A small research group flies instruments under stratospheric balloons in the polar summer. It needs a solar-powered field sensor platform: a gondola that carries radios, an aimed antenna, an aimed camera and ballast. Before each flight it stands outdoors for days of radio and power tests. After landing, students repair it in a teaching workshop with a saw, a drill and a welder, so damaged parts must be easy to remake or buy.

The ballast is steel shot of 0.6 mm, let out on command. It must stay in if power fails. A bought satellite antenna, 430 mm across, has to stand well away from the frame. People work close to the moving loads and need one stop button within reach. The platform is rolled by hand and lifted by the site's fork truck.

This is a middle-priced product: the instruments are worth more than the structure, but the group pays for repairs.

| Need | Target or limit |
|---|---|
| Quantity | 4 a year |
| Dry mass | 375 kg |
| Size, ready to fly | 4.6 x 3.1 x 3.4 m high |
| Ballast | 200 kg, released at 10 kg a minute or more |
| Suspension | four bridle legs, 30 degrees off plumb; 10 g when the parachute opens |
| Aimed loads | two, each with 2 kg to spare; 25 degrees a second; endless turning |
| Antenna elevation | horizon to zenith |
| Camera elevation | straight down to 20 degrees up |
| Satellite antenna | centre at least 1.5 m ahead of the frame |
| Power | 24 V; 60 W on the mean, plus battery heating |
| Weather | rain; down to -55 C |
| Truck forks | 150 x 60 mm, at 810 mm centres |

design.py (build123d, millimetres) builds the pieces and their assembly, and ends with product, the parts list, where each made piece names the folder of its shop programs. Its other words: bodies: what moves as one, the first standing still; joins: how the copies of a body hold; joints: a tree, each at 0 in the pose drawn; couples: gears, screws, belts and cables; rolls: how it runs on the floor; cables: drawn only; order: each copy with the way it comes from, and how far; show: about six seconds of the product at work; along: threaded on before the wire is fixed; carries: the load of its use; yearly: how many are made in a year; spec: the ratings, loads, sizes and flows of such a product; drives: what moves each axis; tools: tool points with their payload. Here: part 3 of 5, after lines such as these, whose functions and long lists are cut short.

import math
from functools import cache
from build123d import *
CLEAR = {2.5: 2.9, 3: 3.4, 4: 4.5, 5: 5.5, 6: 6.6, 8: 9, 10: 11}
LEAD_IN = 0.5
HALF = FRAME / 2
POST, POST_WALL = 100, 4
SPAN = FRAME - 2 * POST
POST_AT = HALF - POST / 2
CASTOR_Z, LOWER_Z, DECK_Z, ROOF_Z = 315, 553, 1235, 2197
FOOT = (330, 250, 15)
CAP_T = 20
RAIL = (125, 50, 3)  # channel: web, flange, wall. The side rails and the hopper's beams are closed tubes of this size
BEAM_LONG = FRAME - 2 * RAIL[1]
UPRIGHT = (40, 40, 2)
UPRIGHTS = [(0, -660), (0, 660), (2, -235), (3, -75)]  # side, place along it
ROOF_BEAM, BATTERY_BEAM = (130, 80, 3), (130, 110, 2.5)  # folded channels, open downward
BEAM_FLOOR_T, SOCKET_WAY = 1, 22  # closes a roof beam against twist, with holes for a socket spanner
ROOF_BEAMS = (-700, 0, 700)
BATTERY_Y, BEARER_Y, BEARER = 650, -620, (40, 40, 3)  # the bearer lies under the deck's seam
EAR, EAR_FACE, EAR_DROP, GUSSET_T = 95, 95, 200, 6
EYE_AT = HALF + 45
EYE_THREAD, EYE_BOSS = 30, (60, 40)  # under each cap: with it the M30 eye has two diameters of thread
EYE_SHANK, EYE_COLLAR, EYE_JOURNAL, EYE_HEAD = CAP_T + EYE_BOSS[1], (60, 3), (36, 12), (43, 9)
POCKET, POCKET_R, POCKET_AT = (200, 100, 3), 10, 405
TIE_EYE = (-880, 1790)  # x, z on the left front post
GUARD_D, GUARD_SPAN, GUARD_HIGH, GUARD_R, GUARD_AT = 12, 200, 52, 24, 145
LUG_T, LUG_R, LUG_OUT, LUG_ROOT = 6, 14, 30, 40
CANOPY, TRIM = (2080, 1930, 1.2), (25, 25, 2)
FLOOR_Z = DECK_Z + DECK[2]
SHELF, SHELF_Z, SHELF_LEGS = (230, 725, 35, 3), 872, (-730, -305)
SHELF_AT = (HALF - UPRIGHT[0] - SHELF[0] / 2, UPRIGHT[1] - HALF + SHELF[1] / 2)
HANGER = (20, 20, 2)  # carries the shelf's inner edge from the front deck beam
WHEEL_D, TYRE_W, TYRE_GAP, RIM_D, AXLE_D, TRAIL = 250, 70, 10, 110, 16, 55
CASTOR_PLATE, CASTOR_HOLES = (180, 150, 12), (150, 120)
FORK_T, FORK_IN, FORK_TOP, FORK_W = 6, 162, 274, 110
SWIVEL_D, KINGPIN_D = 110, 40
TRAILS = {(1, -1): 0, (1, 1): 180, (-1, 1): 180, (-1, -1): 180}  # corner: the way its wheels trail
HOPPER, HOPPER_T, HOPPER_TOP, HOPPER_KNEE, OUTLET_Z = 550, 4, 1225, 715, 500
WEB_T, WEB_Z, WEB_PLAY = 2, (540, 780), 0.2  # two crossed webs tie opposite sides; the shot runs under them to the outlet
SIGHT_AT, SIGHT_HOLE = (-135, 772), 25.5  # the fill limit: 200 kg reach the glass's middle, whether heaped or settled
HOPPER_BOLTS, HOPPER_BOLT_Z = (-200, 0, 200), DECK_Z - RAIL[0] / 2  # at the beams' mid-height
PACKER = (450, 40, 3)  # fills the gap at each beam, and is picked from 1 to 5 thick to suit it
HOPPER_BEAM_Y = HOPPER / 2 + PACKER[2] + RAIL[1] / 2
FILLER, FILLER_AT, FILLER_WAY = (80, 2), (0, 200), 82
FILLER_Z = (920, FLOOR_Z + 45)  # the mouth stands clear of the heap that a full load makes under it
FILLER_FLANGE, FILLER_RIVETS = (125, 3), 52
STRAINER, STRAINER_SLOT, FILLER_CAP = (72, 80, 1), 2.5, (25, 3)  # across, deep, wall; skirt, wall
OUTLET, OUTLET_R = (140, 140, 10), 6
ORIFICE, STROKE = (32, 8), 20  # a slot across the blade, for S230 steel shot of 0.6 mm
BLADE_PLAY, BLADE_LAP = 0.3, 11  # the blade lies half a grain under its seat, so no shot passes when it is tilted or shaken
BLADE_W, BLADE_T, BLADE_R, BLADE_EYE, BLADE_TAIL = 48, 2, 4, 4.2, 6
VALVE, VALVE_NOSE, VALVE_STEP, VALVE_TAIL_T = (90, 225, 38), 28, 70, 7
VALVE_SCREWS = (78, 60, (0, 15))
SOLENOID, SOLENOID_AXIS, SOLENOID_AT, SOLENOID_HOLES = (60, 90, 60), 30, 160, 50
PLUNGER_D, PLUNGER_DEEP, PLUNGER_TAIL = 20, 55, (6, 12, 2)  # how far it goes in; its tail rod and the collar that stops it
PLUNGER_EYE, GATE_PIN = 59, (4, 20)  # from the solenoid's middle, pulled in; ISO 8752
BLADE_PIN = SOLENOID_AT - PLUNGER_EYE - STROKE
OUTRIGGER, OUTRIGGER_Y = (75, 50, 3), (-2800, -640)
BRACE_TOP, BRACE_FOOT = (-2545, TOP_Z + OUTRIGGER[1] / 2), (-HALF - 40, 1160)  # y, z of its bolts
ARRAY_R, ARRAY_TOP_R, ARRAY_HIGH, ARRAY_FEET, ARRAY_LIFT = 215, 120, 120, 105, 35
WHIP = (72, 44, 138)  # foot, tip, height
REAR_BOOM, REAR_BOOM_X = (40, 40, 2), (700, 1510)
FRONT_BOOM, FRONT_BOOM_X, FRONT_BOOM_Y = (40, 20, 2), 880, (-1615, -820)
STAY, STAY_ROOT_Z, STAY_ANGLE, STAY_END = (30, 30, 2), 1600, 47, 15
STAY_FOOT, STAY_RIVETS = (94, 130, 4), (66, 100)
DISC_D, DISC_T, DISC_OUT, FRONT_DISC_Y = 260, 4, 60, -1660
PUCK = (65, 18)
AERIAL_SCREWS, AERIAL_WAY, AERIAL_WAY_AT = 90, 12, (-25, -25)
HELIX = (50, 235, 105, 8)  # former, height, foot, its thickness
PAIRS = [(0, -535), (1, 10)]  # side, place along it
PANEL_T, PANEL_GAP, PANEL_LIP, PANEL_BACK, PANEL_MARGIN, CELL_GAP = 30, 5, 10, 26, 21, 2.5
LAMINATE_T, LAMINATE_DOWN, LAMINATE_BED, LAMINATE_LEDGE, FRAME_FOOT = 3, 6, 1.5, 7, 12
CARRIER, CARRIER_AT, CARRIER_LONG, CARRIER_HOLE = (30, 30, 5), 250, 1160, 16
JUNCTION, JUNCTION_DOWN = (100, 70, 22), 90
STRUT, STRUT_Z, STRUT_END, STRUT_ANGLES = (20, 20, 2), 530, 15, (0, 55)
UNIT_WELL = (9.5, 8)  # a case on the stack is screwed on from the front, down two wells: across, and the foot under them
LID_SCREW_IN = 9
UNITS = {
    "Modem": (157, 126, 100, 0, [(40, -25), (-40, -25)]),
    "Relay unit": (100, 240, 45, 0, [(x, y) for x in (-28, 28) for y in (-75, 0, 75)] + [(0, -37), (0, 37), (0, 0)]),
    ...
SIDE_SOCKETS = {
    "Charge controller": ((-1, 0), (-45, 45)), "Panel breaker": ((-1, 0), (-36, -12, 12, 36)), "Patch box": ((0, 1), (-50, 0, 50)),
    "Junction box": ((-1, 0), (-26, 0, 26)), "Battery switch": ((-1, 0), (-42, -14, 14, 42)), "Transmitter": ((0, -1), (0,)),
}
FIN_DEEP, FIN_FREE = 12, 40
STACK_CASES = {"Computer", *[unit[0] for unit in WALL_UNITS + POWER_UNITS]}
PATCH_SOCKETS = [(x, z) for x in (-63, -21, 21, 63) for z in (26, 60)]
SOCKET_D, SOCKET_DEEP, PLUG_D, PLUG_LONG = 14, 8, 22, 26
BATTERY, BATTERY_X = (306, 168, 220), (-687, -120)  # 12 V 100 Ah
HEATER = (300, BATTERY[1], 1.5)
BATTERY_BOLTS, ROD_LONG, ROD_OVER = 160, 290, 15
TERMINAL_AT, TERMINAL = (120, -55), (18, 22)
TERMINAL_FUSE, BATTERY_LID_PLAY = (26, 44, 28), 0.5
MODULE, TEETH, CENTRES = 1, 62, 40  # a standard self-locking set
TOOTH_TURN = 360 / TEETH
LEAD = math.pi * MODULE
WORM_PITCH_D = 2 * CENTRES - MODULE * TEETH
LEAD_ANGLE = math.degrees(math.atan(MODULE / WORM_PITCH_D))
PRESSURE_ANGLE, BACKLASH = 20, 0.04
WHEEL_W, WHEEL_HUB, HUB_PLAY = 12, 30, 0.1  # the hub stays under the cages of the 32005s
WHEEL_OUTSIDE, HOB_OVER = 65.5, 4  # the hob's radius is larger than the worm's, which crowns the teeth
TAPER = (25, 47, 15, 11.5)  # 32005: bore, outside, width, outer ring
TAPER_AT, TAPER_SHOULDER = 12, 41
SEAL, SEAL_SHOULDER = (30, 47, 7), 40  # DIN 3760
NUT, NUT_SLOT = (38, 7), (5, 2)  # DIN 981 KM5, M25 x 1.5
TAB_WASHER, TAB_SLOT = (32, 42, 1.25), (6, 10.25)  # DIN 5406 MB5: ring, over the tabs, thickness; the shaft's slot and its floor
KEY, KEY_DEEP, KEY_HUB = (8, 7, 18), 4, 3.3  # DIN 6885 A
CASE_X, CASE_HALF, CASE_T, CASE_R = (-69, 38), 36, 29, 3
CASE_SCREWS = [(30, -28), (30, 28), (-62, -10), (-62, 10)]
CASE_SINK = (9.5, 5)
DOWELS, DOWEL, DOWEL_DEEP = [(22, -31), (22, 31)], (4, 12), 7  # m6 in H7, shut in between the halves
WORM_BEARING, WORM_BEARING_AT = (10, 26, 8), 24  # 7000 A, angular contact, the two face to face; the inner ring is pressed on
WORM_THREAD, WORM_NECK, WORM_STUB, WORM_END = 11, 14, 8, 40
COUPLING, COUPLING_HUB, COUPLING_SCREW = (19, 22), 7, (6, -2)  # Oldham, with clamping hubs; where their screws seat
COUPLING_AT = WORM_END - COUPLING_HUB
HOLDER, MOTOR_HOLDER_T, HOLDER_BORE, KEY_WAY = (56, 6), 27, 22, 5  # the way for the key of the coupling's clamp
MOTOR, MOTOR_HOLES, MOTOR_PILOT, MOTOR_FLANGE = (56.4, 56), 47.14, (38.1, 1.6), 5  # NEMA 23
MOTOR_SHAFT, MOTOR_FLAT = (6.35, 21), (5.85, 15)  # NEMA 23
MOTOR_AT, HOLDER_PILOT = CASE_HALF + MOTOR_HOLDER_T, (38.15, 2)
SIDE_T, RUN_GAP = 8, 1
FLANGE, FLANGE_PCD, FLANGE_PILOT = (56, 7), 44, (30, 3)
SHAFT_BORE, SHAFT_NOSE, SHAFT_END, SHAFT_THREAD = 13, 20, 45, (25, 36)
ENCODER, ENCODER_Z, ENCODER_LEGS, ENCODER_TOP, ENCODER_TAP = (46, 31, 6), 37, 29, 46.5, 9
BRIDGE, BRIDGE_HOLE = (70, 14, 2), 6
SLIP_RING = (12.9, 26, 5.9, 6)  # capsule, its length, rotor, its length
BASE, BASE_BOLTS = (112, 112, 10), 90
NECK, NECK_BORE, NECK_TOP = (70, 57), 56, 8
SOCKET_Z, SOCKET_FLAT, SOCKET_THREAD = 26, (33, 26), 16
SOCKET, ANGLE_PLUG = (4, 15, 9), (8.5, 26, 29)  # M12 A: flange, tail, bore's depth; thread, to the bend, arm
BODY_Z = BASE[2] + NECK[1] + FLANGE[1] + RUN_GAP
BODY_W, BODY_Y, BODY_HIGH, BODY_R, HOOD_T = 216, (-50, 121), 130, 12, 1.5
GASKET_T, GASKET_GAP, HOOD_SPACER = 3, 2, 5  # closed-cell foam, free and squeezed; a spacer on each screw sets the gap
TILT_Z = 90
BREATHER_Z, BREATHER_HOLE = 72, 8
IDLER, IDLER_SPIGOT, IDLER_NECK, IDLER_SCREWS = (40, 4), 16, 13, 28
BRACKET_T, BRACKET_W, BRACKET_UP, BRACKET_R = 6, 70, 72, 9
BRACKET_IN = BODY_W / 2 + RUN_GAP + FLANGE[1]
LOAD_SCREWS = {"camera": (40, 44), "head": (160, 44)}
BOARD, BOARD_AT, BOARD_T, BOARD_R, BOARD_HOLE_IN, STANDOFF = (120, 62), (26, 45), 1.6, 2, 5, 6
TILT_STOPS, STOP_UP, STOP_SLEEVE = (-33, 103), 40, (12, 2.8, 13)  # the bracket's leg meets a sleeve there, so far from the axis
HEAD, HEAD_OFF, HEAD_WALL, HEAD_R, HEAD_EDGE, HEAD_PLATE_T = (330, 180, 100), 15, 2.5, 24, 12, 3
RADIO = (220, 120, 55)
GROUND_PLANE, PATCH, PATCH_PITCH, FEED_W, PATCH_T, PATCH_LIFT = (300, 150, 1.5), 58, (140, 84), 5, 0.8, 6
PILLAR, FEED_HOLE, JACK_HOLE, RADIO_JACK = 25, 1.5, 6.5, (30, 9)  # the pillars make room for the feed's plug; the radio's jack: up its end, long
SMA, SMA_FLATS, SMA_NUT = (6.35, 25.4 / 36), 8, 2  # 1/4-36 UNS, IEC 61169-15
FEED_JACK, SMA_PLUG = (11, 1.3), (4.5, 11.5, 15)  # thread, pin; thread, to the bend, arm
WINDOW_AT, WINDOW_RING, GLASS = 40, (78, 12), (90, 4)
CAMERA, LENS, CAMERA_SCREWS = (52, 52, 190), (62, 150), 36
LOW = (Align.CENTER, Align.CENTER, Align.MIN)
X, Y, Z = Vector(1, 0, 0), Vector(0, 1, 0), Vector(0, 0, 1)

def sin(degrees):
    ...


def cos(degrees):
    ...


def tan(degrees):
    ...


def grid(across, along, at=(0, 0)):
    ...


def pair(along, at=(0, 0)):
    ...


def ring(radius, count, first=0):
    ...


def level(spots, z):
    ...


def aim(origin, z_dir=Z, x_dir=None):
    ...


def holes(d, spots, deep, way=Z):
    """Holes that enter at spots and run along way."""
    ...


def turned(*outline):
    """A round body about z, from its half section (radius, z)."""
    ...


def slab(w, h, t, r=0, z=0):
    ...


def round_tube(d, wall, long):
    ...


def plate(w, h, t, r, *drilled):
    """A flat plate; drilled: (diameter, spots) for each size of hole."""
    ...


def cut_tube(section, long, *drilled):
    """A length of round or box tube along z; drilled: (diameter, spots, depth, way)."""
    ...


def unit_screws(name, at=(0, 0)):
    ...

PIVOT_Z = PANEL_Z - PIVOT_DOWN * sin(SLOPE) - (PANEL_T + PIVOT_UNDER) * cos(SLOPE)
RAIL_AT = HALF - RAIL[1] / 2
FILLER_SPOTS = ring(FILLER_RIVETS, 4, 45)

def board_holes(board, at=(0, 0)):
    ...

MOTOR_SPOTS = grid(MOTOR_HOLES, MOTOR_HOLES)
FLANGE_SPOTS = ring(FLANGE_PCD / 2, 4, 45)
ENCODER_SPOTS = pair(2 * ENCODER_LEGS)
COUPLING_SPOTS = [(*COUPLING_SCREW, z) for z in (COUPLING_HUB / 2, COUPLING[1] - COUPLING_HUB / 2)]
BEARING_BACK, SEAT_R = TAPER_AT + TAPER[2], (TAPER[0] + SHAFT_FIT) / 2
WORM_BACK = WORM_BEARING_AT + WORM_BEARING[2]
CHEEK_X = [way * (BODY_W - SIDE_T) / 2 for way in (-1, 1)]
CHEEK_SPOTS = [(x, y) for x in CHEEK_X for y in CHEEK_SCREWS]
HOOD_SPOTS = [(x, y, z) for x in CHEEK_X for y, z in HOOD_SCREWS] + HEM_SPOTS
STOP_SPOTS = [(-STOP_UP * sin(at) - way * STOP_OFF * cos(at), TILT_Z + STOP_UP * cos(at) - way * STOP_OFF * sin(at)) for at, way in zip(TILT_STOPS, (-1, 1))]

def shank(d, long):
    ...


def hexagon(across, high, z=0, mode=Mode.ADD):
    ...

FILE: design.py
@cache
def make_feed_plug():
    """Its nut's mouth is on z = 0; the cable leaves along +x."""
    thread, bend, arm = SMA_PLUG
    with BuildPart() as part:
        hexagon(SMA_FLATS, 7)
        slab(6.5, 6.5, bend - 3.5, 1, 7)
        with Locations(aim((0, 0, bend), X)):
            Cylinder(2.2, arm, align=LOW)
        holes(SMA[0], [(0, 0)], thread)
    return part.part


@cache
def make_patch_spacer():
    return cut_tube((7, 1.9), PATCH_LIFT)


@cache
def make_eye_bolt():
    """The screw of an M30 swivel eye, with its collar. At 10 g, on a bridle 30 degrees off plumb, it bears 18.0 of its rated 44.1 kN, or 36.0 if only two legs pull."""
    with BuildPart() as part:
        shank(EYE_THREAD, EYE_SHANK)
        z = 0
        for d, high in (EYE_COLLAR, EYE_JOURNAL, EYE_HEAD):
            with Locations((0, 0, z)):
                Cylinder(d / 2, high, align=LOW)
            z += high
        hexagon(17, -EYE_HEAD[1], z, Mode.SUBTRACT)
    return part.part


@cache
def make_eye_ring():
    """It turns on the screw, into the line of the pull."""
    r, low, seat, play = EYE_COLLAR[0] / 2, EYE_COLLAR[1], EYE_COLLAR[1] + EYE_JOURNAL[1], 0.1
    with BuildPart() as part:
        turned((0, low), (r, low), (r, seat), (r - 3, seat + 4), (0, seat + 4))
        with Locations(Location((0, 0, 50), (90, 0, 0))):
            Torus(40, 12)
        split(bisect_by=Plane.XY.offset(low + play))
        holes(EYE_JOURNAL[0] + play, [(0, 0)], seat)
        holes(EYE_HEAD[0] + 1, [(0, 0, seat - play)], 2 * r - seat)
    return part.part


@cache
def make_gland(d, across, cap, high, bore):
    with BuildPart() as part:
        shank(d, 8)
        hexagon(across, 3.5)
        turned((0, 3.5), (0.4 * across, 3.5), (0.4 * across, 5.5), (cap / 2, 5.5), (cap / 2, high - 6), (0.4 * across, high), (0, high))
        holes(bore, [(0, 0, -8)], high + 8)
    return part.part


@cache
def make_thin_nut(d, across, t):
    with BuildPart() as part:
        hexagon(across, t)
        holes(d, [(0, 0)], t)
    return part.part


@cache
def make_grommet(hole, bore, flange, catch, t):
    """Also a snap bush, whose small catch stands on slit legs. The sheet's outer face is z = 0."""
    lip = 2
    with BuildPart() as part:
        turned((bore / 2, lip), (flange / 2 - 1, lip), (flange / 2, 0), (hole / 2, 0), (hole / 2, -t), (catch / 2, -t), (catch / 2 - 1, -t - lip), (bore / 2, -t - lip))
        if catch < flange:
            with PolarLocations(hole / 2, 6):
                Box(hole / 2, 2, t + lip, align=(Align.CENTER, Align.CENTER, Align.MAX), mode=Mode.SUBTRACT)
    return part.part


@cache
def make_breather():
    r = BREATHER_HOLE / 2 - 0.1
    with BuildPart() as part:
        turned((0, 3), (5, 3), (6.5, 2), (6.5, 0), (r, 0), (r, -HOOD_T), (r + 0.5, -HOOD_T), (r - 0.6, -6), (2.5, -6), (2.5, 1), (0, 1))
    return part.part


@cache
def make_vent_plug():
    with BuildPart() as part:
        shank(12, 8)
        hexagon(16, 5)
        turned((0, 5), (7.5, 5), (7.5, 7), (6, 8), (0, 8))
        holes(5, [(0, 0, -8)], 12)
    return part.part


@cache
def make_strainer():
    """A basket that hangs by its rim, on z = 0."""
    d, deep, t = STRAINER
    with BuildPart() as part:
        turned((0, -deep), (d / 2, -deep), (d / 2, 0), (FILLER[0] / 2 - t, 0), (FILLER[0] / 2 - t, t), (d / 2 - t, t), (d / 2 - t, t - deep), (0, t - deep))
        with BuildSketch(Plane.XY.offset(-deep)):
            with GridLocations(1.6 * STRAINER_SLOT, 0, 15, 1):
                Rectangle(STRAINER_SLOT, d)
            Circle(d / 2 - 3 * t, mode=Mode.INTERSECT)
        extrude(amount=t, mode=Mode.SUBTRACT)
    return part.part


@cache
def make_filler_cap():
    """It lies on z = 0, and its skirt is stretched over the tube."""
    (skirt, t), r = FILLER_CAP, FILLER[0] / 2 - 0.3
    with BuildPart() as part:
        turned((0, 0), (r, 0), (r, 2 - skirt), (r + 1, -skirt), (r + 2 * t, -skirt), (r + 2 * t, t - skirt), (r + t, 2 * t - skirt), (r + t, 0), (r, t), (0, t))
    return part.part


@cache
def make_cable_bush():
    with BuildPart() as part:
        turned((2.5, 4), (9, 4), (9, 0), (SHAFT_BORE / 2 + 0.7, 0), (SHAFT_BORE / 2 + 0.7, -8), (2.5, -8))
    return part.part


@cache
def make_mount_socket():
    """M12 A-coded, IEC 61076-2-101; shell, insert and contacts are one solid"""
    flange, tail, deep = SOCKET
    with BuildPart() as part:
        turned((6, flange), (10, flange), (10, 0), (SOCKET_THREAD / 2, 0), (SOCKET_THREAD / 2, -tail), (0, -tail), (0, flange - deep), (6, flange - deep))
    return part.part


@cache
def make_mount_plug():
    """Its ring screws in at z = 0; the cable leaves along +x."""
    thread, bend, arm = ANGLE_PLUG
    with BuildPart() as part:
        turned((0, 0), (6, 0), (6, thread), (10, thread), (10, 14), (9.5, 14), (9.5, bend + 7), (7, bend + 9.5), (0, bend + 9.5))
        with Locations(aim((0, 0, bend), X)):
            Cylinder(7, arm, align=LOW)
    return part.part


@cache
def make_plug():
    r = PLUG_D / 2
    with BuildPart() as part:
        turned((0, -SOCKET_DEEP), (SOCKET_D / 2, -SOCKET_DEEP), (SOCKET_D / 2, 0), (r, 0), (r, PLUG_LONG / 2), (r - 3, PLUG_LONG / 2), (r - 5, PLUG_LONG), (0, PLUG_LONG))
    return part.part


@cache
def make_socket_cap():
    with BuildPart() as part:
        turned((0, -SOCKET_DEEP), (SOCKET_D / 2, -SOCKET_DEEP), (SOCKET_D / 2, 0), (PLUG_D / 2 + 2, 0), (PLUG_D / 2 + 2, 8), (PLUG_D / 2, 10), (0, 10))
    return part.part


def unit_sockets(name):
    """The mouth of each socket of a case, and the way out of it."""
    w, h, deep, _, on_lid = UNITS[name]
    (i, j), offsets = SIDE_SOCKETS.get(name, ((0, 0), ()))
    on_side = [(Vector(i * w / 2 + abs(j) * along, j * h / 2 + abs(i) * along, deep / 2), Vector(i, j)) for along in offsets]
    return on_side + [(Vector(x, y, deep), Z) for x, y in on_lid]

@cache
def make_unit(name):
    """A case that stands on z = 0, with a lid seam, lid screws or fins, its sockets, and two wells for M5 screws or two M5 holes below."""
    w, h, deep, fins, on_lid = UNITS[name]
    with BuildPart() as part:
        slab(w, h, deep, 5)
        chamfer(part.edges().group_by(Axis.Z)[-1], 1.5)
        with BuildSketch(Plane.XY.offset(deep - 18)):
            Rectangle(w, h)
            RectangleRounded(w - 2, h - 2, 4, mode=Mode.SUBTRACT)
        extrude(amount=1.5, mode=Mode.SUBTRACT)
        if fins:
            with Locations((0, FIN_FREE * bool(on_lid), deep)), GridLocations(w / (fins + 1), 0, fins, 1):
                Box(w / (fins + 1) / 2, h, 2 * FIN_DEEP, mode=Mode.SUBTRACT)
        else:
            with BuildSketch(Plane.XY.offset(deep)):  # the heads of the lid's screws, each in its recess
                with Locations(*grid(w - 2 * LID_SCREW_IN, h - 2 * LID_SCREW_IN)):
                    Circle(4.5)
                    Circle(3.5, mode=Mode.SUBTRACT)
                    RegularPolygon(1.5, 6, major_radius=False)
            extrude(amount=-2, mode=Mode.SUBTRACT)
        for mouth, out in unit_sockets(name):
            holes(SOCKET_D, [mouth], SOCKET_DEEP, -out)
        if name == "Patch box":
            holes(SOCKET_D, [(x, -h / 2, z) for x, z in PATCH_SOCKETS], SOCKET_DEEP, Y)
        if name in STACK_CASES:
            holes(CLEAR[5], unit_screws(name), deep)
            holes(UNIT_WELL[0], level(unit_screws(name), UNIT_WELL[1]), deep)
        else:
            holes(5, unit_screws(name), 12)
    return part.part


@cache
def make_stop_button():
    with BuildPart() as part:
        turned((0, 0), (15, 0), (15, 11), (9, 11), (9, 20), (20, 20), (20, 30), (14, 38), (0, 39))
    return part.part


@cache
def make_battery():
    with BuildPart() as part:
        slab(*BATTERY, 6)
        with Locations(*[(way * TERMINAL_AT[0], TERMINAL_AT[1], BATTERY[2]) for way in (-1, 1)]):
            Cylinder(TERMINAL[0] / 2, TERMINAL[1], align=LOW)
    return part.part


@cache
def make_heater_mat():
    return plate(*HEATER, 5)


@cache
def make_terminal_fuse():
    """It clamps and covers the plus post; the lead leaves at -y."""
    w, long, high = TERMINAL_FUSE
    with BuildPart() as part:
        with BuildSketch():
            with Locations((0, (w - long) / 2)):
                RectangleRounded(w, long, 3)
        extrude(amount=high)
        holes(TERMINAL[0], [(0, 0)], TERMINAL[1])
    return part.part


@cache
def make_rod():
    r = 4
    with BuildPart() as part:
        turned((0, 0), (r, 0), (r, 0.6 - ROD_LONG), (r - 0.6, -ROD_LONG), (0, -ROD_LONG))
    return part.part


# Castor: the origin is on the floor under the swivel, and the wheels trail toward +x
@cache
def make_castor_plate():
    w, h, t = CASTOR_PLATE
    with BuildPart() as part:
        slab(w, h, t, 12, CASTOR_Z - t)
        turned((0, CASTOR_Z - t), (SWIVEL_D / 2, CASTOR_Z - t), (SWIVEL_D / 2, FORK_TOP + 16), (0, FORK_TOP + 16))
        turned((0, FORK_TOP + 16), (KINGPIN_D / 2, FORK_TOP + 16), (KINGPIN_D / 2, FORK_TOP - FORK_T), (KINGPIN_D / 2 + 8, FORK_TOP - FORK_T), (KINGPIN_D / 2 + 8, FORK_TOP - FORK_T - 6), (0, FORK_TOP - FORK_T - 6))
        holes(CLEAR[10], level(grid(*CASTOR_HOLES), CASTOR_Z), t, -Z)
    return part.part


@cache
def make_castor_fork():
    axle_z, out = WHEEL_D / 2, FORK_IN / 2 + FORK_T
    with BuildPart() as part:
        with BuildSketch(Plane.XZ) as leg:
            with BuildLine():
                nose = CenterArc((TRAIL, axle_z), 42, 200, 175)
                Polyline(nose @ 1, (FORK_W / 2, FORK_TOP), (-FORK_W / 2, FORK_TOP), (-FORK_W / 2 + 12, FORK_TOP - 60), nose @ 0)
            make_face()
        extrude(amount=out, both=True)
        with Locations((0, 0, FORK_TOP - FORK_T)):
            Box(WHEEL_D, FORK_IN, WHEEL_D, align=(Align.CENTER, Align.CENTER, Align.MAX), mode=Mode.SUBTRACT)
        with Locations((0, 0, FORK_TOP)):
            Cylinder(SWIVEL_D / 2, 16, align=LOW)
        holes(KINGPIN_D + 0.1, [(0, 0, FORK_TOP - FORK_T)], 30)
        with Locations(aim((TRAIL, 0, axle_z), Y)):
            Cylinder(AXLE_D / 2, 2 * out)
            for way in (-1, 1):
                with Locations((0, 0, way * (out + 5))):
                    Cylinder(13, 10)
        with Locations(*[(TRAIL - 22, way * (out + 6), axle_z + 58) for way in (-1, 1)]):  # brake pedals
            Box(62, 12, 20)
    return part.part


@cache
def make_castor_hub():
    half, r = FORK_IN / 2 - 0.3, RIM_D / 2
    out = TYRE_GAP / 2 + TYRE_W - 10
    with BuildPart() as part:
        turned((AXLE_D / 2 + 0.05, -half), (20, -half), (20, 15 - out), (r - 6, 12 - out), (r - 4, -out), (r, -out), (r, out), (r - 4, out), (r - 6, out - 12), (20, out - 15), (20, half), (AXLE_D / 2 + 0.05, half))
    return part.part


@cache
def make_castor_tyre():
    with BuildPart() as part:
        with BuildSketch(Plane.XZ) as section:
            with Locations(((WHEEL_D + RIM_D) / 4, 0)):
                Rectangle((WHEEL_D - RIM_D) / 2, TYRE_W)
            fillet(section.vertices().group_by(Axis.X)[-1], 24)
            fillet(section.vertices().group_by(Axis.X)[0], 10)
            with Locations((WHEEL_D / 2, -14), (WHEEL_D / 2, 14)):
                Rectangle(8, 4, mode=Mode.SUBTRACT)
        revolve(axis=Axis.Z)
    return part.part


# Solenoid: its base is on z = 0, and the plunger stands out toward -y, at rest
@cache
def make_solenoid():
    w, long, high = SOLENOID
    with BuildPart() as part:
        Box(w, long, high, align=LOW)
        chamfer(part.edges().filter_by(Axis.Y), 4)
        holes(PLUNGER_D + 0.2, [(0, -long / 2, SOLENOID_AXIS)], PLUNGER_DEEP, Y)
        holes(PLUNGER_TAIL[0] + 0.2, [(0, 0, SOLENOID_AXIS)], long, Y)
        holes(5, pair(SOLENOID_HOLES), 8)
    return part.part


@cache
def make_plunger():
    eye, back, end = -PLUNGER_EYE - STROKE, PLUNGER_DEEP - SOLENOID[1] / 2 - STROKE, SOLENOID[1] / 2
    rod, collar, t = PLUNGER_TAIL
    with BuildPart() as part:
        for d, start, stop in ((PLUNGER_D, eye - BLADE_TAIL, back), (rod, back, end), (collar, end, end + t)):
            with Locations(aim((0, start, SOLENOID_AXIS), Y)):
                Cylinder(d / 2, stop - start, align=LOW)
        with Locations((0, eye, SOLENOID_AXIS)):
            Box(2 * PLUNGER_D, 2 * BLADE_TAIL + 2, 3.6, mode=Mode.SUBTRACT)
        holes(GATE_PIN[0], [(0, eye)], SOLENOID[2])
    return part.part


@cache
def make_satellite_array():
    """Seven patch elements on a six-sided carrier with the transceiver inside, on three feet."""
    with BuildPart() as part:
        for z, r in ((ARRAY_LIFT, ARRAY_R), (ARRAY_LIFT + ARRAY_HIGH, ARRAY_TOP_R)):
            with BuildSketch(Plane.XY.offset(z)):
                RegularPolygon(r, 6)
        loft()
        with Locations(*[Plane(face) for face in part.faces().sort_by(Axis.Z)[1:]]):
            Cylinder(45, 6, align=LOW)
        with Locations(*ring(ARRAY_FEET, 3)):
            Cylinder(9, ARRAY_LIFT, align=LOW)
        holes(6, ring(ARRAY_FEET, 3), 14)
    return part.part


@cache
def make_stub_antenna():
    foot, tip, high = WHIP
    with BuildPart() as part:
        turned((0, 0), (foot / 2 - 6, 0), (foot / 2, 6), (foot / 2, 18), (foot / 2 - 8, 34), (tip / 2, high - 6), (tip / 2 - 6, high), (0, high))
        holes(8, [(0, 0)], 18)
    return part.part


@cache
def make_puck():
    with BuildPart() as part:
        Cylinder(PUCK[0] / 2, PUCK[1], align=LOW)
        fillet(part.edges().group_by(Axis.Z)[-1], 8)
        holes(5, [(0, 0)], 12)
    return part.part


@cache
def make_helix_element():
    d, high, foot, t = HELIX
    with BuildPart() as part:
        Cylinder(foot / 2, t, align=LOW)
        round_tube(d, 2, high)
        with Locations(*[(0, 0, high * k / 5) for k in range(1, 5)]):
            Cylinder(d / 2 + 3, 4)
        holes(5, pair(AERIAL_SCREWS), t)
    return part.part


# Framed panels: the origin is the middle of the top edge of the glass side, and y runs up the slope
def panel_spots(downs):
    return [(way * (CARRIER_AT + CARRIER_HOLE), -down) for way in (-1, 1) for down in downs]


def panel_layer(size, inset, low, high, mode=Mode.ADD):
    """A layer of a panel from low to high under its face, inset from its edges."""
    with Locations((0, -size[1] / 2, -low)):
        Box(size[0] - 2 * inset, size[1] - 2 * inset, low - high, align=LOW, mode=mode)


@cache
def make_panel_frame(size, downs):
    with BuildPart() as part:
        panel_layer(size, 0, PANEL_T, 0)
        panel_layer(size, PANEL_BACK, PANEL_T, 0, Mode.SUBTRACT)
        panel_layer(size, PANEL_LIP + LAMINATE_LEDGE, PANEL_T - FRAME_FOOT, 0, Mode.SUBTRACT)
        panel_layer(size, PANEL_LIP, LAMINATE_DOWN + LAMINATE_BED, 0, Mode.SUBTRACT)
        holes(6, level(panel_spots(downs), -PANEL_T), FRAME_FOOT)
    return part.part


@cache
def make_edge_seal(size):
    with BuildPart() as part:
        panel_layer(size, PANEL_LIP, LAMINATE_DOWN + LAMINATE_BED, LAMINATE_DOWN - LAMINATE_T)
        panel_layer(size, PANEL_LIP + LAMINATE_BED, LAMINATE_DOWN, 0, Mode.SUBTRACT)
        panel_layer(size, PANEL_LIP + LAMINATE_LEDGE, PANEL_T, 0, Mode.SUBTRACT)
    return part.part


@cache
def make_laminate(size):
    with BuildPart() as part:
        panel_layer(size, PANEL_LIP + LAMINATE_BED, LAMINATE_DOWN, LAMINATE_DOWN - LAMINATE_T)
    return part.part


@cache
def make_cells(size, cells):
    """The cells with their clipped corners, linked by their ribbons."""
    columns, rows, clip = cells
    w, h = (size[0] - 2 * PANEL_MARGIN) / columns, (size[1] - 2 * PANEL_MARGIN) / rows
    with BuildSketch() as cell:
        Rectangle(w - CELL_GAP, h - CELL_GAP)
        chamfer(cell.vertices(), clip)
    with BuildPart() as part:
        with BuildSketch(Plane(origin=(0, -size[1] / 2, LAMINATE_T - LAMINATE_DOWN))):
            with GridLocations(w, h, columns, rows):
                add(cell.sketch)
            with GridLocations(w, 0, columns, 1):
                Rectangle(w / 4, (rows - 1) * h)
            with Locations((0, (rows - 1) * h / 2)):
                Rectangle((columns - 1) * w, h / 4)
        extrude(amount=1)
    return part.part


@cache
def make_panel_junction():
    with BuildPart() as part:
        slab(*JUNCTION, 6)
    return part.part


# Gearbox parts
@cache
def make_worm_wheel():
    """Throated, for line contact; its hub lies between the two cones with a little play.

    The flanks bear 250 MPa at the rated torque, and 505 of the bronze's 660 when they hold the camera, looking down, at 10 g."""
    pitch_r, hub_end, bore = MODULE * TEETH / 2, TAPER_AT - HUB_PLAY, TAPER[0] + 0.04
    base_r, radii = pitch_r * cos(PRESSURE_ANGLE), (pitch_r - 1.25 * MODULE, pitch_r, pitch_r + 1.5 * MODULE)
    roll = lambda r: math.sqrt(r * r - base_r * base_r) / base_r - math.acos(base_r / r)

    def flank(radius, side):
        angle = side * math.degrees((LEAD / 4 + BACKLASH / 2) / pitch_r + roll(radius) - roll(pitch_r))
        return (radius * cos(angle), radius * sin(angle))

    hob = Axis((CENTRES + HOB_OVER, 0, 0), (0, cos(LEAD_ANGLE), -sin(LEAD_ANGLE)))
    with BuildPart() as gap:
        with BuildSketch(Plane(origin=(0, 0, 0), x_dir=X, z_dir=X.cross(hob.direction))):
            with BuildLine():
                for side in (-1, 1):
                    ThreePointArc(*[flank(r, side) for r in radii])
                for r in radii[::2]:
                    Line(flank(r, -1), flank(r, 1))
            make_face()
        revolve(axis=hob, revolution_arc=70)
    with BuildPart() as part:
        with BuildSketch(Plane.XZ) as section:
            Rectangle(WHEEL_OUTSIDE / 2, WHEEL_W, align=(Align.MIN, Align.CENTER))
            Rectangle(WHEEL_HUB / 2, 2 * hub_end, align=(Align.MIN, Align.CENTER))
            Rectangle(bore, 2 * hub_end, mode=Mode.SUBTRACT)
            chamfer(section.vertices().filter_by(lambda corner: abs(corner.Y) > WHEEL_W / 2 + 1), LEAD_IN)
            with Locations((CENTRES, 0)):
                Circle(WORM_PITCH_D / 2 - MODULE, mode=Mode.SUBTRACT)
        revolve(axis=Axis.Z)
        with PolarLocations(0, TEETH, TOOTH_TURN / 2):
            add(gap.part.rotate(hob, -35), mode=Mode.SUBTRACT)
        Box(TAPER[0] / 2 + KEY_HUB, KEY[0], 2 * TAPER_AT, align=(Align.MIN, Align.CENTER, Align.CENTER), mode=Mode.SUBTRACT)  # DIN 6885 keyway
    return part.part


@cache
def make_coupling():
    """The worm's hub is on z = 0, and the motor's shaft reaches on into the bored disc. Hubs and disc are one solid"""
    d, long = COUPLING
    with BuildPart() as part:
        Cylinder(d / 2, long, align=LOW)
        holes(MOTOR_SHAFT[0], [(0, 0)], long)
        holes(WORM_STUB, [(0, 0)], long - COUPLING_HUB)
        holes(4.8, COUPLING_SPOTS, d, -Y)
        holes(CLEAR[2.5], COUPLING_SPOTS, -COUPLING_SCREW[1], Y)
        holes(2.5, COUPLING_SPOTS, d, Y)
        with Locations(*[(d / 2, 0, z) for _, _, z in COUPLING_SPOTS]):
            Box(d, 1, COUPLING_HUB, mode=Mode.SUBTRACT)
    return part.part


@cache
def make_taper_cup():
    """32005; its back is on z = 0."""
    _, outside, _, wide = TAPER
    with BuildPart() as part:
        turned((18.7, 0), (outside / 2 - 0.6, 0), (outside / 2, 0.6), (outside / 2, wide), (18.7 + wide * tan(16), wide))
    return part.part


@cache
def make_taper_cone():
    bore, _, wide, _ = TAPER
    with BuildPart() as part:
        turned((bore / 2, 0), (14.6, 0), (14.6, 1.5), (14.3, 2), (16.5, 12.2), (18.3, 12.2), (18.3, wide), (bore / 2 + 0.6, wide), (bore / 2, wide - 0.6))
        with PolarLocations(18, 19), Locations(Location((0, 0, 7), (0, 14, 0))):
            Cone(2.4, 2.76, 10)
    return part.part


@cache
def make_bearing_ring(size, outer):
    bore, outside, wide = size
    race = bore + 0.32 * (outside - bore)
    with BuildPart() as part:
        round_tube(*((outside, (outside - race) / 2 - 0.02) if outer else (race, (race - bore) / 2)), wide)
    return part.part


@cache
def make_shaft_seal():
    """DIN 3760 A; the air side is on z = 0."""
    r, outer, wide = SEAL[0] / 2, SEAL[1] / 2, SEAL[2]
    with BuildPart() as part:
        turned((r + 1.5, 0), (outer - 0.6, 0), (outer, 0.7), (outer, wide - 0.7), (outer - 0.6, wide), (outer - 2.4, wide), (outer - 2.4, 2), (r + 2.1, 2), (r + 2.5, wide - 0.5), (r + 1.5, wide - 0.5), (r, 5), (r + 1.4, 2))
    return part.part


@cache
def make_shaft_nut():
    with BuildPart() as part:
        turned((TAPER[0] / 2, 0), (16, 0), (NUT[0] / 2, 1.7), (NUT[0] / 2, NUT[1]), (TAPER[0] / 2, NUT[1]))
        with PolarLocations(NUT[0] / 2, 4):
            Box(2 * NUT_SLOT[1], NUT_SLOT[0], 2 * NUT[1], mode=Mode.SUBTRACT)
    return part.part


@cache
def make_tab_washer():
    """The inner tab lies in the shaft's slot, and one outer tab is bent up into a slot of the nut."""
    ring_d, over, t = TAB_WASHER
    wide, bent = NUT_SLOT[0] - 0.4, NUT[0] / 2 - NUT_SLOT[1] + 0.2
    with BuildPart() as part:
        with BuildSketch():
            Circle(ring_d / 2)
            with PolarLocations(ring_d / 2, 12, 360 / 13, 360 * 12 / 13):
                Rectangle(over - ring_d, wide)
            Circle(TAPER[0] / 2 + 0.1, mode=Mode.SUBTRACT)
            with Locations((TAB_SLOT[1] + 0.25, 0)):
                Rectangle(bent + t - TAB_SLOT[1] - 0.25, wide, align=(Align.MIN, Align.CENTER))
        extrude(amount=t)
        with Locations((bent + t / 2, 0, t)):
            Box(t, wide, over / 2 - bent, align=LOW)
    return part.part


@cache
def make_key():
    with BuildPart() as part:
        with BuildSketch(Plane.YZ):
            SlotOverall(KEY[2], KEY[0], rotation=90)
        extrude(amount=KEY[1])
    return part.part


@cache
def make_motor():
    """NEMA 23; the flange's face is on z = 0 and the body below."""
    side, long = MOTOR
    with BuildPart() as part:
        slab(side, side, long, 0, -long)
        chamfer(part.edges().filter_by(Axis.Z), 4)
        with Locations(*level(grid(side, side), -MOTOR_FLANGE)):
            Box(19, 19, long, align=(Align.CENTER, Align.CENTER, Align.MAX), mode=Mode.SUBTRACT)
        Cylinder(MOTOR_PILOT[0] / 2, MOTOR_PILOT[1], align=LOW)
        holes(5.1, MOTOR_SPOTS, MOTOR_FLANGE, -Z)
        holes(MOTOR_SHAFT[0] + 0.2, [(0, 0, -long + 4)], long)
        holes(39, [(0, 0, -long + 14)], long - 24)
    return part.part


@cache
def make_motor_rotor():
    d, out = MOTOR_SHAFT
    long = MOTOR[1]
    with BuildPart() as part:
        turned((0, 5 - long), (d / 2, 5 - long), (d / 2, 14.2 - long), (19.3, 14.2 - long), (19.3, -10.2), (d / 2, -10.2), (d / 2, out - 0.4), (d / 2 - 0.4, out), (0, out))
        with Locations((0, MOTOR_FLAT[0], out)):
            Box(d, d, 2 * MOTOR_FLAT[1], mode=Mode.SUBTRACT)
    return part.part


@cache
def make_encoder_stator():
    """Stands on the gearbox on two legs; z is the gearbox's."""
    outside, bore, t = ENCODER
    with BuildPart() as part:
        with BuildSketch(Plane.XY.offset(ENCODER_Z)):
            Circle(outside / 2)
            SlotCenterToCenter(2 * ENCODER_LEGS, 8, rotation=90)
            Circle(bore / 2, mode=Mode.SUBTRACT)
        extrude(amount=t)
        with Locations(*level(ENCODER_SPOTS, CASE_T)):
            Cylinder(4, ENCODER_TOP - CASE_T, align=LOW)
        holes(CLEAR[3], ENCODER_SPOTS, ENCODER_TOP)
    return part.part


@cache
def make_encoder_rotor():
    d = ENCODER[1] - 0.6
    return cut_tube((d, (d - SHAFT_NOSE) / 2 - 0.02), ENCODER[2] + 2)


@cache
def make_slip_ring():
    d, long, rotor, _ = SLIP_RING
    with BuildPart() as part:
        Cylinder(d / 2, long, align=(Align.CENTER, Align.CENTER, Align.MAX))
        holes(rotor + 0.1, [(0, 0)], long - 4, -Z)
    return part.part


@cache
def make_slip_ring_rotor():
    _, long, rotor, out = SLIP_RING
    with BuildPart() as part:
        turned((0, 4 - long), (rotor / 2, 4 - long), (rotor / 2, out), (0, out))
    return part.part


@cache
def make_head_radio():
    with BuildPart() as part:
        slab(*RADIO, 6)
        with Locations(aim((-RADIO[0] / 2, 0, RADIO_JACK[0]), -X)):
            Cylinder(SMA[0] / 2, RADIO_JACK[1], align=LOW)
        holes(5, grid(*LOAD_SCREWS["head"], (0, -HEAD_OFF)), 12)
        holes(3, level(grid(*PATCH_PITCH), RADIO[2]), 10, -Z)
    return part.part


@cache
def make_camera():
    with BuildPart() as part:
        slab(*CAMERA, 4)
        top = CAMERA[2] + LENS[1]
        turned((0, CAMERA[2]), (LENS[0] / 2 - 8, CAMERA[2]), (LENS[0] / 2, CAMERA[2] + 30), (LENS[0] / 2, top), (LENS[0] / 2 - 4, top), (LENS[0] / 2 - 6, top - 5), (0, top - 2))
        holes(4, grid(CAMERA_SCREWS, CAMERA_SCREWS), 10)
    return part.part


@cache
def make_window():
    with BuildPart() as part:
        Cylinder(GLASS[0] / 2, GLASS[1], align=LOW)
    return part.part


# ---- Where each copy stands, what it moves with, what holds it, and when it goes in
# Screws in tapped holes and clinch nuts go in with medium thread locker; through bolts have lock nuts.
# All welds are TIG, with aluminium-magnesium filler; those along thin sheet are stitched, but those of the hopper and the sealed boxes run unbroken.
places, bodies, joins = {}, {"frame": []}, []
joints, couples, drives, wheels, tools = [], [], [], [], []
OVER = Rot(0, 180, 0)


def xyz(vector):
    return [round(v, 4) for v in Vector(vector)]


class Bench:
    """A list of assembly steps, with the axes (at) and the body that its copies have unless they say otherwise."""

    def __init__(self, at=Location(), body="frame", steps=None):
        self.at, self.body, self.steps = at, body, [] if steps is None else steps

    def moved(self, by=Location(), body=None):
        """The same steps, in other axes."""
        return Bench(self.at * by, body or self.body, self.steps)

    def aside(self, by=Location(), body=None):
        """A group that is built aside."""
        return Bench(self.at * by, body or self.body)

    def point(self, *spot):
        return xyz((self.at * Pos(*spot)).position)

    def way(self, vector):
        return xyz((self.at * Pos(vector)).position - self.at.position)

    def run(self, *spots):
        """Corners of a cable that move with this body."""
        return [(self.body, Vector(self.point(*spot))) for spot in spots]

    def copy(self, name, spot=Location(), body=None, **ties):
        places.setdefault(name, []).append(self.at * (spot if isinstance(spot, Location) else Pos(*spot)))
        copy = f"{name}-{len(places[name])}"
        bodies.setdefault(body or self.body, []).append(copy)
        for how, others in ties.items():
            joins.extend([copy, other, how] for other in ([others] if isinstance(others, str) else others))
        return copy

    def step(self, copies, way=Z, travel=150):
        """way: where they come from, or a list of moves from their place outward."""
        how = {"path": [self.way(move) for move in way]} if isinstance(way, list) else {"from": self.way(way), "travel": travel}
        self.steps.append({"put": copies, **(how if self.steps else {})})
        return copies

    def put(self, name, spot=Location(), way=Z, travel=150, body=None, **ties):
        return self.step([self.copy(name, spot, body, **ties)], way, travel)[0]

    def screw(self, name, spots, way=Z, travel=None, body=None, side=None, **ties):
        """Screws, nuts and plugs that seat at spots, with their z along way; side: the further moves out of a channel or box."""
        long = float(name.rpartition("x")[2]) if name[-1].isdigit() and "x" in name.split()[-1] else 12
        copies, travel = [self.copy(name, aim(spot, way), body, **ties) for spot in spots], travel or long + 4
        return self.step(copies, [way * travel, *side] if side else way, travel)

    def bolt(self, d, long, spots, way, grip, kind="Bolt", reach=2, side=None):
        """Bolts through grip, with lock nuts that come from reach beyond their tips."""
        self.screw(f"{kind} M{d}x{long}", spots, way)
        self.screw(f"Nut M{d}", [Vector(spot) - way * grip for spot in spots], -way, long - grip + reach, side=side)

    def gland(self, spots, way, t, side=None, name="Gland"):
        """Or another fitting that a thin nut holds in a sheet."""
        self.screw(name, spots, way)
        self.screw(f"{name} nut", [Vector(spot) - way * t for spot in spots], -way, 10, side=side)

    def fit(self, name, group, way=Z, travel=300):
        self.steps.append({"group": name, "steps": group.steps})
        self.step(["@" + name], way, travel)

    def joint(self, name, on, spot, axis, kind="hinge", **more):
        joints.append({"name": name, "type": kind, "on": on, "moves": name, "at": self.point(*spot), "axis": self.way(axis), **more})


shop = Bench()
SIDES = [Rot(0, 0, 90 * k) for k in range(4)]  # front, right, rear, left
CORNERS = [(-1, -1), (-1, 1), (1, -1), (1, 1)]
SIDE_POSTS = [((-1, -1), (1, -1)), ((1, -1), (1, 1)), ((1, 1), (-1, 1)), ((-1, 1), (-1, -1))]


def weld_frame():
    post, top, deck, lower = {}, {}, {}, {}

    def put_post(corner, way):
        post[corner] = shop.put("Stay post" if corner == (1, -1) else "Corner post", (corner[0] * POST_AT, corner[1] * POST_AT, CASTOR_Z + FOOT[2]), way)

    def put_rails(k, way):
        side = SIDES[k]
        top[k] = shop.put("Drilled rail" if k else "Front top rail", side * aim((SPAN / 2, -HALF, ROOF_Z - RAIL[0] / 2), -X, Z), way)
        name, y = ("Side rail", -RAIL_AT) if k % 2 else ("Deck rail", -HALF)
        deck[k] = shop.put(name, side * aim((SPAN / 2, y, DECK_Z - RAIL[0] / 2), -X, Z), way)
        lower[k] = shop.put("Lower rail", side * aim((SPAN / 2, -HALF, LOWER_Z), -X, Y), way)

    put_post((-1, -1), Z)
    put_rails(3, Y)
    put_post((-1, 1), Y)
    put_rails(0, X)
    put_rails(2, X)
    roof_beams = [shop.put("Roof beam", (0, y, ROOF_Z), X) for y in ROOF_BEAMS]
    across = lambda y, section: aim((BEAM_LONG / 2, y, DECK_Z - section[0] / 2), -X, Z)
    deck_beams = [shop.put("Deck bearer", across(BEARER_Y, BEARER), X), shop.put("Battery beam", (0, BATTERY_Y, DECK_Z), X)]
    for y in (-HOPPER_BEAM_Y, HOPPER_BEAM_Y):
        deck_beams.append(shop.put("Deck beam", across(y, RAIL), X))
        shop.screw("Outrigger sleeve", [(x, y - RAIL[1] / 2, HOPPER_BOLT_Z) for x in HOPPER_BOLTS], Y, 60, weld=deck_beams[-1])
    put_post((1, -1), X)
    put_post((1, 1), X)
    put_rails(1, X)
    joins.extend([rails[k], post[corner], "weld"] for rails in (top, deck, lower) for k in range(4) for corner in SIDE_POSTS[k])
    joins.extend([beam, rails[k], "weld"] for rails, beams in ((top, roof_beams), (deck, deck_beams)) for beam in beams for k in (1, 3))
    for y, beam in zip(ROOF_BEAMS, roof_beams):
        shop.put("Beam floor", (0, y, ROOF_Z - ROOF_BEAM[1] - BEAM_FLOOR_T), -Z, weld=beam)

    ears = {}
    for corner in CORNERS:
        at = shop.moved(Pos(corner[0] * POST_AT, corner[1] * POST_AT, 0) * Rot(0, 0, 90 - 90 * corner[0]))
        under = ROOF_Z - CAP_T
        bossed = at.aside(Pos(0, 0, under))
        cap = bossed.put("Post cap", weld=[post[corner], *[top[k] for k in range(4) if corner in SIDE_POSTS[k]]])
        bossed.put("Cap boss", (EYE_AT - POST_AT, 0, -EYE_BOSS[1]), -Z, weld=cap)
        at.fit(f"cap {len(ears) + 1}", bossed, Z, 150)
        ears[corner] = [at.put("Gusset", aim((POST / 2, y, under), -Y, X), X, weld=[post[corner], cap]) for y in (GUSSET_T - POST / 2, POST / 2)]
        at.put("Ear strip", (POST / 2, 0, under), X, weld=ears[corner])
        foot = at.put("Foot plate", (0, 0, CASTOR_Z), -Z, weld=post[corner])
        for way in (-1, 1):
            at.put("Foot guard", (way * GUARD_AT, 0, CASTOR_Z + FOOT[2]), Z, 60, weld=foot)

    for way in (-1, 1):
        shop.put("Fork pocket", aim((way * POCKET_AT, HALF, DECK_Z - RAIL[0] - POCKET[1] / 2), -Y, X), -Z, weld=[deck[0], deck[2]])
    flush = UPRIGHT[1] / 2 - HALF
    uprights = [shop.moved(SIDES[k]).put("Upright", (along, flush, LOWER_Z), -Y, weld=[lower[k], deck[k]]) for k, along in UPRIGHTS]
    bearer_x = UPRIGHTS[1][1] + UPRIGHT[0] / 2
    bearer = shop.put("Shelf bearer", aim((bearer_x, flush, SHELF_Z - UPRIGHT[0] / 2), X, Z), -Y, weld=[uprights[1], post[1, -1]])
    legs = [shop.put("Shelf leg", (-flush, y, LOWER_Z), X, weld=lower[1]) for y in SHELF_LEGS]
    shelf = shop.put("Shelf", Pos(*SHELF_AT, SHELF_Z) * OVER, Y, 700, weld=[*legs, post[1, -1], bearer, uprights[1]])
    shop.put("Shelf hanger", (SHELF_AT[0] - (SHELF[0] + HANGER[0]) / 2, -HOPPER_BEAM_Y, SHELF_Z - SHELF[2]), -X, 60, weld=[shelf, deck_beams[2]])

    lug_at = lambda x, z, out=0: aim((x + LUG_T / 2, -HALF - out, z), -X, -Y)
    for k, along in PAIRS:
        side = shop.moved(SIDES[k])
        for way in (-1, 1):
            side.put("Pivot lug", lug_at(along + way * (CARRIER_AT - LUG_T / 2), PIVOT_Z), -Y, weld=deck[k])
        side.put("Strut lug", lug_at(along, STRUT_Z), -Y, weld=lower[k])
    shop.put("Strut lug", lug_at(*TIE_EYE), -Y, weld=post[-1, -1])
    for way in (-1, 1):
        x = way * (OUTRIGGER[0] - OUTRIGGER[2]) / 2
        shop.put("Rail stiffener", aim((x - GUSSET_T / 2, RAIL[2] - HALF, DECK_Z - RAIL[0] / 2), X, Y), Y, 60, weld=deck[0])
    block = shop.put("Brace block", aim((0, -HALF, BRACE_FOOT[1]), -Y, X), -Y, weld=deck[0])
    shop.screw("Brace sleeve", [(-OUTRIGGER[0] / 2, *BRACE_FOOT)], X, 100, weld=block)
    boom_y, boom_top = HALF + REAR_BOOM[0] / 2, ROOF_Z - TRIM[2]
    boom = shop.put("Rear boom", aim((REAR_BOOM_X[0], boom_y, boom_top - REAR_BOOM[1] / 2), X, Y), Y, weld=[top[2], post[1, 1]])
    disc = shop.moved(Pos(REAR_BOOM_X[1] + DISC_OUT, boom_y, boom_top))
    disc.put("Antenna disc", weld=boom)

    foot = shop.aside()
    sheet = foot.put("Stay foot", aim((POST_AT, -HALF, STAY_ROOT_Z), -Y, X))
    foot.put("Strut lug", lug_at(FRONT_BOOM_X - (STAY[1] + LUG_T) / 2, STAY_ROOT_Z, STAY_FOOT[2]), -Y, weld=sheet)
    shop.fit("stay foot", foot, -Y, 50)
    shop.screw("Stay rivet", [(x, -HALF - STAY_FOOT[2], z) for x, z in grid(*STAY_RIVETS, (POST_AT, STAY_ROOT_Z))], -Y, 25)
    return disc


def put_puck(bench, spot, plate_t):
    bench.put("Puck", spot)
    bench.screw(f"Cap screw M5x{20 if plate_t > 8 else 12}", [Vector(spot) - Z * plate_t], -Z)


def put_castors():
    for k, (corner, trail) in enumerate(TRAILS.items(), 1):
        at = shop.moved(Pos(corner[0] * POST_AT, corner[1] * POST_AT, 0) * Rot(0, 0, trail))
        swivel, wheel, axle = f"swivel {k}", f"wheel {k}", aim((TRAIL, 0, WHEEL_D / 2), Y)
        parts = [at.copy("Castor plate"), at.copy("Castor fork", body=swivel), at.copy("Castor hub", axle, wheel)]
        tyres = [at.copy("Castor tyre", axle * Pos(0, 0, way * (TYRE_W + TYRE_GAP) / 2), wheel, glue=parts[2]) for way in (-1, 1)]
        at.step(parts + tyres, -Z, 50)
        at.bolt(10, 40, level(grid(*CASTOR_HOLES), CASTOR_Z + FOOT[2]), Z, FOOT[2] + CASTOR_PLATE[2])
        at.joint(swivel, "frame", (0, 0, FORK_TOP), Z)
        joints.append({"name": wheel, "type": "hinge", "on": swivel, "moves": wheel, "at": at.point(TRAIL, 0, WHEEL_D / 2), "axis": xyz(Y)})
        wheels.append([wheel, *tyres])


def hang_hopper():
    hopper = shop.aside()
    outlet = hopper.put("Outlet plate", (0, 0, OUTLET_Z - OUTLET[2]))
    sides = [hopper.moved(side).put(name, way=-Y, weld=outlet) for side, name in zip(SIDES, ["Hopper side"] * 3 + ["Sight side"])]
    joins.extend([sides[k - 1], sides[k], "weld"] for k in range(4))
    web, lift = aim((0, WEB_T / 2, 0), -Y, X), HOPPER_TOP - WEB_Z[0]
    first = hopper.put("Hopper web", web, travel=lift, weld=sides[1::2])
    hopper.put("Cross web", SIDES[1] * web, travel=lift, weld=[first, *sides[::2]])
    hopper.moved(SIDES[3]).gland([(SIGHT_AT[0], -HOPPER / 2, SIGHT_AT[1])], -Y, HOPPER_T, [Z * lift], "Sight glass")
    hopper.put("Gate seat", (0, 0, OUTLET_Z - OUTLET[2]), -Z, 20, glue=outlet)
    valve = hopper.aside(Pos(0, 0, OUTLET_Z - OUTLET[2]))
    valve.put("Valve body")
    blade = valve.put("Gate blade", (0, 0, -BLADE_T - BLADE_PLAY), body="gate")
    seat = (0, SOLENOID_AT, VALVE_TAIL_T - VALVE[2])
    solenoid = valve.step([valve.copy("Solenoid", seat), valve.copy("Plunger", seat, "gate")], Y, 60)
    valve.screw("Cap screw M5x14", level(pair(SOLENOID_HOLES, seat), -VALVE[2]), -Z)
    valve.put("Spring pin", (0, BLADE_PIN, seat[2] + SOLENOID_AXIS - GATE_PIN[1] / 2), Z, 20, "gate", press=solenoid[1], linked=blade)
    hopper.fit("valve", valve, -Z, 100)
    hopper.moved(valve.at).screw("Cap screw M5x45", level(grid(*VALVE_SCREWS), -VALVE[2]), -Z)
    shop.fit("hopper", hopper, -Z, 300)
    for way in (-1, 1):
        shop.put("Hopper packer", aim((0, way * HOPPER / 2, HOPPER_BOLT_Z), Y * way, X), Z, 100)
        shop.bolt(8, 70, [(x, way * (HOPPER / 2 - HOPPER_T), HOPPER_BOLT_Z) for x in HOPPER_BOLTS], Y * -way, HOPPER_T + PACKER[2] + RAIL[1])
    valve.joint("gate", "frame", (0, (VALVE_STEP - VALVE_NOSE) / 2, -BLADE_T / 2 - BLADE_PLAY), Y, "slide", range=[0, STROKE])
    # 25 N less the 10 N of the return spring, which shuts the gate without power. It may stay open, and drops about 14 kg a minute
    drives.append({"joint": "gate", "by": solenoid, "rated": 15, "peak": 15, "speed": 100, "brake": False})

def fit_filler():
    filler = shop.aside(Pos(*FILLER_AT))
    tube = filler.put("Filler tube", (0, 0, FILLER_Z[0]))
    flange = filler.put("Filler flange", (0, 0, FLOOR_Z), weld=tube)
    over_batteries = [Y * 150, Z * 330, Y * 800]
    shop.fit("filler", filler, [Z * (FLOOR_Z - FILLER_Z[0] + 5), *over_batteries])
    filler = shop.moved(filler.at)
    filler.screw("Deck rivet", level(FILLER_SPOTS, FLOOR_Z + FILLER_FLANGE[1]), stake=[flange, "Deck plate-1"])
    filler.put("Strainer", (0, 0, FILLER_Z[1]), [Z * 100, *over_batteries])
    filler.put("Filler cap", (0, 0, FILLER_Z[1] + STRAINER[2]), [Z * 40, *over_batteries], press=tube)


def put_gearbox(bench, side, side_spot, axis, shaft_body, turn):
    """Builds a gearbox on its shaft and side plate. bench has the housing's axes and body; the shaft stands turned by turn."""
    shaft_at, worm_body = bench.moved(Rot(0, 0, turn), shaft_body), f"{axis} worm"
    flip = Rot(180, 0, 0)
    shaft = shaft_at.put("Hollow shaft")
    sealed = bench.aside()
    side = sealed.put(side, side_spot)
    sealed.put("Shaft seal", (0, 0, -CASE_T - SEAL[2]), travel=20, press=side)
    bench.fit(f"{axis} side", sealed, Z, 90)

    def put_half(name, spot):
        """Its cup is pressed in beforehand, so that no press works through the rollers."""
        group = bench.aside(spot)
        half = group.put("Gearbox half")
        group.put("Taper cup", (0, 0, TAPER_AT), travel=30, press=half)
        bench.fit(f"{axis} {name} half", group, Z, 80)
        return half

    shaft_at.put("Taper cone", flip * Pos(0, 0, TAPER_AT), travel=80, press=shaft)
    shaft_at.put("Key", (TAPER[0] / 2 - KEY_DEEP, 0, 0), X, 20)
    first = put_half("first", flip)
    wheel = shaft_at.put("Worm wheel", travel=60)
    bench.step([bench.copy("Dowel", (x, y, -DOWEL[1] / 2), press=first) for x, y in DOWELS], Z, 20)

    line = bench.moved(aim((-CENTRES, 0, 0), Y, X))
    spindle = line.aside()
    worm = spindle.put("Worm", Rot(0, 0, TEETH * turn), body=worm_body)
    seat, races = (0, 0, WORM_BEARING_AT), []
    for end in (spindle.moved(flip), spindle):
        races.append(end.step([end.copy("Worm bearing outer ring", seat), end.copy("Worm bearing inner ring", seat, worm_body, press=worm)], Z, 20)[0])
    coupling = spindle.put("Coupling", (0, 0, COUPLING_AT), travel=20, body=worm_body, clamp=worm)
    spindle.moved(Pos(0, 0, COUPLING_AT), worm_body).screw("Cap screw M2.5x8", COUPLING_SPOTS, -Y)
    line.fit(f"{axis} worm", spindle, [X * -2.9, Y * -60])
    put_half("second", Location())
    shaft_at.put("Taper cone", (0, 0, TAPER_AT), travel=40, press=shaft)
    shaft_at.put("Tab washer", (0, 0, BEARING_BACK), travel=25)
    shaft_at.put("Shaft nut", (0, 0, BEARING_BACK + TAB_WASHER[2]), travel=20)
    bench.screw("Cap screw M5x60", level(CASE_SCREWS, CASE_T - CASE_SINK[1]))

    for end, name, race in zip((line.moved(flip), line), ("Worm holder", "Motor holder"), races):
        group = end.aside()
        group.put(name, (0, 0, CASE_HALF), glue=race)
        group.put("Shim", (0, 0, WORM_BACK), -Z, 20)
        end.fit(f"{axis} {name.lower()}", group, Z, 40)
    line.screw("Button screw M4x16", level(MOTOR_SPOTS, -CASE_HALF - HOLDER[1]), -Z)
    seat = aim((0, 0, MOTOR_AT), -Z, X)
    motor = line.step([line.copy("Motor", seat), line.copy("Motor rotor", seat, worm_body, clamp=coupling)], Z, 30)
    line.screw("Cap screw M4x40", level(MOTOR_SPOTS, MOTOR_AT + MOTOR_FLANGE), Z, 95)

    # Encoder hub and slip ring sit in low-strength retaining compound; a bead of silicone lets the bridge turn the ring's rotor
    bench.step([bench.copy("Encoder stator"), shaft_at.copy("Encoder rotor", (0, 0, SHAFT_THREAD[1]), glue=shaft)], Z, 20)
    rotor = []
    if shaft_body == "frame":
        rotor = bench.step([shaft_at.copy("Slip ring", (0, 0, SHAFT_END), glue=shaft), bench.copy("Slip ring rotor", (0, 0, SHAFT_END))], Z, 30)[1]
    bench.put("Bridge", (0, 0, ENCODER_TOP), travel=20, glue=rotor)
    bench.screw("Cap screw M3x25", level(ENCODER_SPOTS, ENCODER_TOP + BRIDGE[2]))
    line.joint(worm_body, bench.body, (0, 0, 0), Z)
    couples.append({"follows": worm_body, "drive": axis, "ratio": -TEETH, "between": [worm, wheel]})
    # 1.2 N m stepper through 62:1 at 34%: half its torque for good, 70% of it briefly. The 3.2 degree lead locks from a friction of 0.05
    # At rest, wheel and worm bearings hold 80 N m, the camera with its payload at 10 g. Before the cut-down each load is stowed over its tilt axis:
    # the camera 20 degrees down, the head 7 degrees short of the zenith
    drives.append({"joint": axis, "by": motor, "rated": 12, "peak": 17, "speed": 25, "brake": False})
    return shaft, side


def put_board(bench, name, size, at, z):
    spots = board_holes(size, at)
    bench.screw("Standoff", level(spots, z))
    bench.put(name, (*at, z + STANDOFF), travel=30)
    bench.screw("Button screw M3x6", level(spots, z + STANDOFF + BOARD_T))


mounts, feed_plugs = {}, []
PLUG_X = SOCKET_FLAT[0] + SOCKET[0] - ANGLE_PLUG[0]


def put_mount(name, at, plate_t, pan, tilt, limits, put_load, dark):
    """A whole pan-tilt mount, bolted on a plate from below."""
    pan_body, tilt_body = f"{name} pan", f"{name} tilt"
    coat = lambda piece: f"Dark {piece.lower()}" if dark else piece
    mount = shop.aside(Pos(*at))
    base = mount.put("Mount base")
    mount.put("Neck", (0, 0, BASE[2]), weld=base)
    turning = Pos(0, 0, BODY_Z) * Rot(0, 0, pan)

    box = mount.aside(turning * Pos(0, 0, SIDE_T + CASE_T), pan_body)
    _, floor = put_gearbox(box, coat("Mount floor"), (0, 0, -CASE_T - SIDE_T), pan_body, "frame", -pan)
    mount.fit(f"{name} pan gearbox", box, Z, 50)
    mount.screw("Cap screw M5x14", level(FLANGE_SPOTS, BASE[2] + NECK[1] - NECK_TOP), -Z, 70)
    mount.screw("Mount socket", [(SOCKET_FLAT[0], 0, BASE[2] + SOCKET_Z)], X)

    body = mount.moved(turning, pan_body)
    across = aim((BODY_W / 2 - SIDE_T - CASE_T, 0, TILT_Z), -X, Z)
    box = body.aside(across)
    shaft, drive_cheek = put_gearbox(box, coat("Drive cheek"), across.inverse() * aim((BODY_W / 2 - SIDE_T, 0, 0), X, Y), tilt_body, tilt_body, -tilt)
    body.fit(f"{name} tilt gearbox", box, X, 120)
    left = body.aside(aim((-BODY_W / 2, 0, 0), X, Y))
    idler_cheek = left.put(coat("Idler cheek"))
    seat = (0, TILT_Z, 0)
    left.step([left.copy("Idler bearing outer ring", seat, press=idler_cheek), left.copy("Idler bearing inner ring", seat, tilt_body)], -Z, 20)
    put_board(left, "Controller board", BOARD, BOARD_AT, SIDE_T)
    body.fit(f"{name} idler cheek", left, -X, 60)
    body.screw("Button screw M4x16", level(CHEEK_SPOTS, 0), -Z)
    joins.extend([cheek, floor, "glue"] for cheek in (drive_cheek, idler_cheek))  # flange sealant; the screws carry the load
    for x, y, way, cheek in zip(CHEEK_X, BODY_Y, (-1, 1), (idler_cheek, drive_cheek)):
        body.put("Cheek gasket", (x, 0, 0), glue=cheek)
        body.put("Floor gasket", aim((0, y, SIDE_T / 2), Y * way, X), Y * way, 20, glue=floor)
    for way in (-1, 1):
        body.screw("Hood spacer", [spot for spot in HOOD_SPOTS if spot[1] * way > 0], Y * way)
    hood, skin = body.put(coat("Hood")), GASKET_GAP + HOOD_T
    for way in (-1, 1):
        body.screw("Button screw M3x10", [(x, y + way * skin, z) for x, y, z in HOOD_SPOTS if y * way > 0], Y * way)
    body.screw("Breather", [(0, BODY_Y[0] - skin, BREATHER_Z)], -Y, snap=hood)

    tilted = Pos(0, 0, TILT_Z) * Rot(tilt, 0, 0)
    load = body.aside(tilted, tilt_body)
    put_load(load, coat("Bracket"))
    arm, out = body.moved(tilted, tilt_body), BRACKET_IN + BRACKET_T
    arm.fit(f"{name} load", load, [X * (FLANGE_PILOT[1] + 1), Z * 150])
    arm.screw("Button screw M5x12", [(out, y, z) for y, z in FLANGE_SPOTS], X)
    arm.put("Idler pin", aim((-out, 0, 0), X, Z), -X, 30)
    arm.screw("Button screw M4x10", [(-out - IDLER[1], y, 0) for _, y in pair(IDLER_SCREWS)], -X)
    arm.screw("Cable bush", [(BRACKET_IN + FLANGE_PILOT[1], 0, 0)], X, press=shaft)
    body.screw("Stop sleeve", [(BODY_W / 2, *spot) for spot in STOP_SPOTS], X)
    body.screw("Cap screw M6x20", [(BODY_W / 2 + STOP_SLEEVE[2], *spot) for spot in STOP_SPOTS], X)

    shop.fit(f"{name} mount", mount, Z, 300)
    fixed = shop.moved(mount.at)
    fixed.screw(f"Bolt M8x{plate_t + 8}", level(grid(BASE_BOLTS, BASE_BOLTS), -plate_t), -Z)
    fixed.put("Mount plug", aim((PLUG_X, 0, BASE[2] + SOCKET_Z), X, -Y), X, 20)  # only its ring turns as it is screwed in
    body.joint(pan_body, "frame", (0, 0, 0), Z)
    body.joint(tilt_body, pan_body, (0, 0, TILT_Z), X, range=[limit - tilt for limit in limits])
    mounts[name] = (fixed, body, arm)
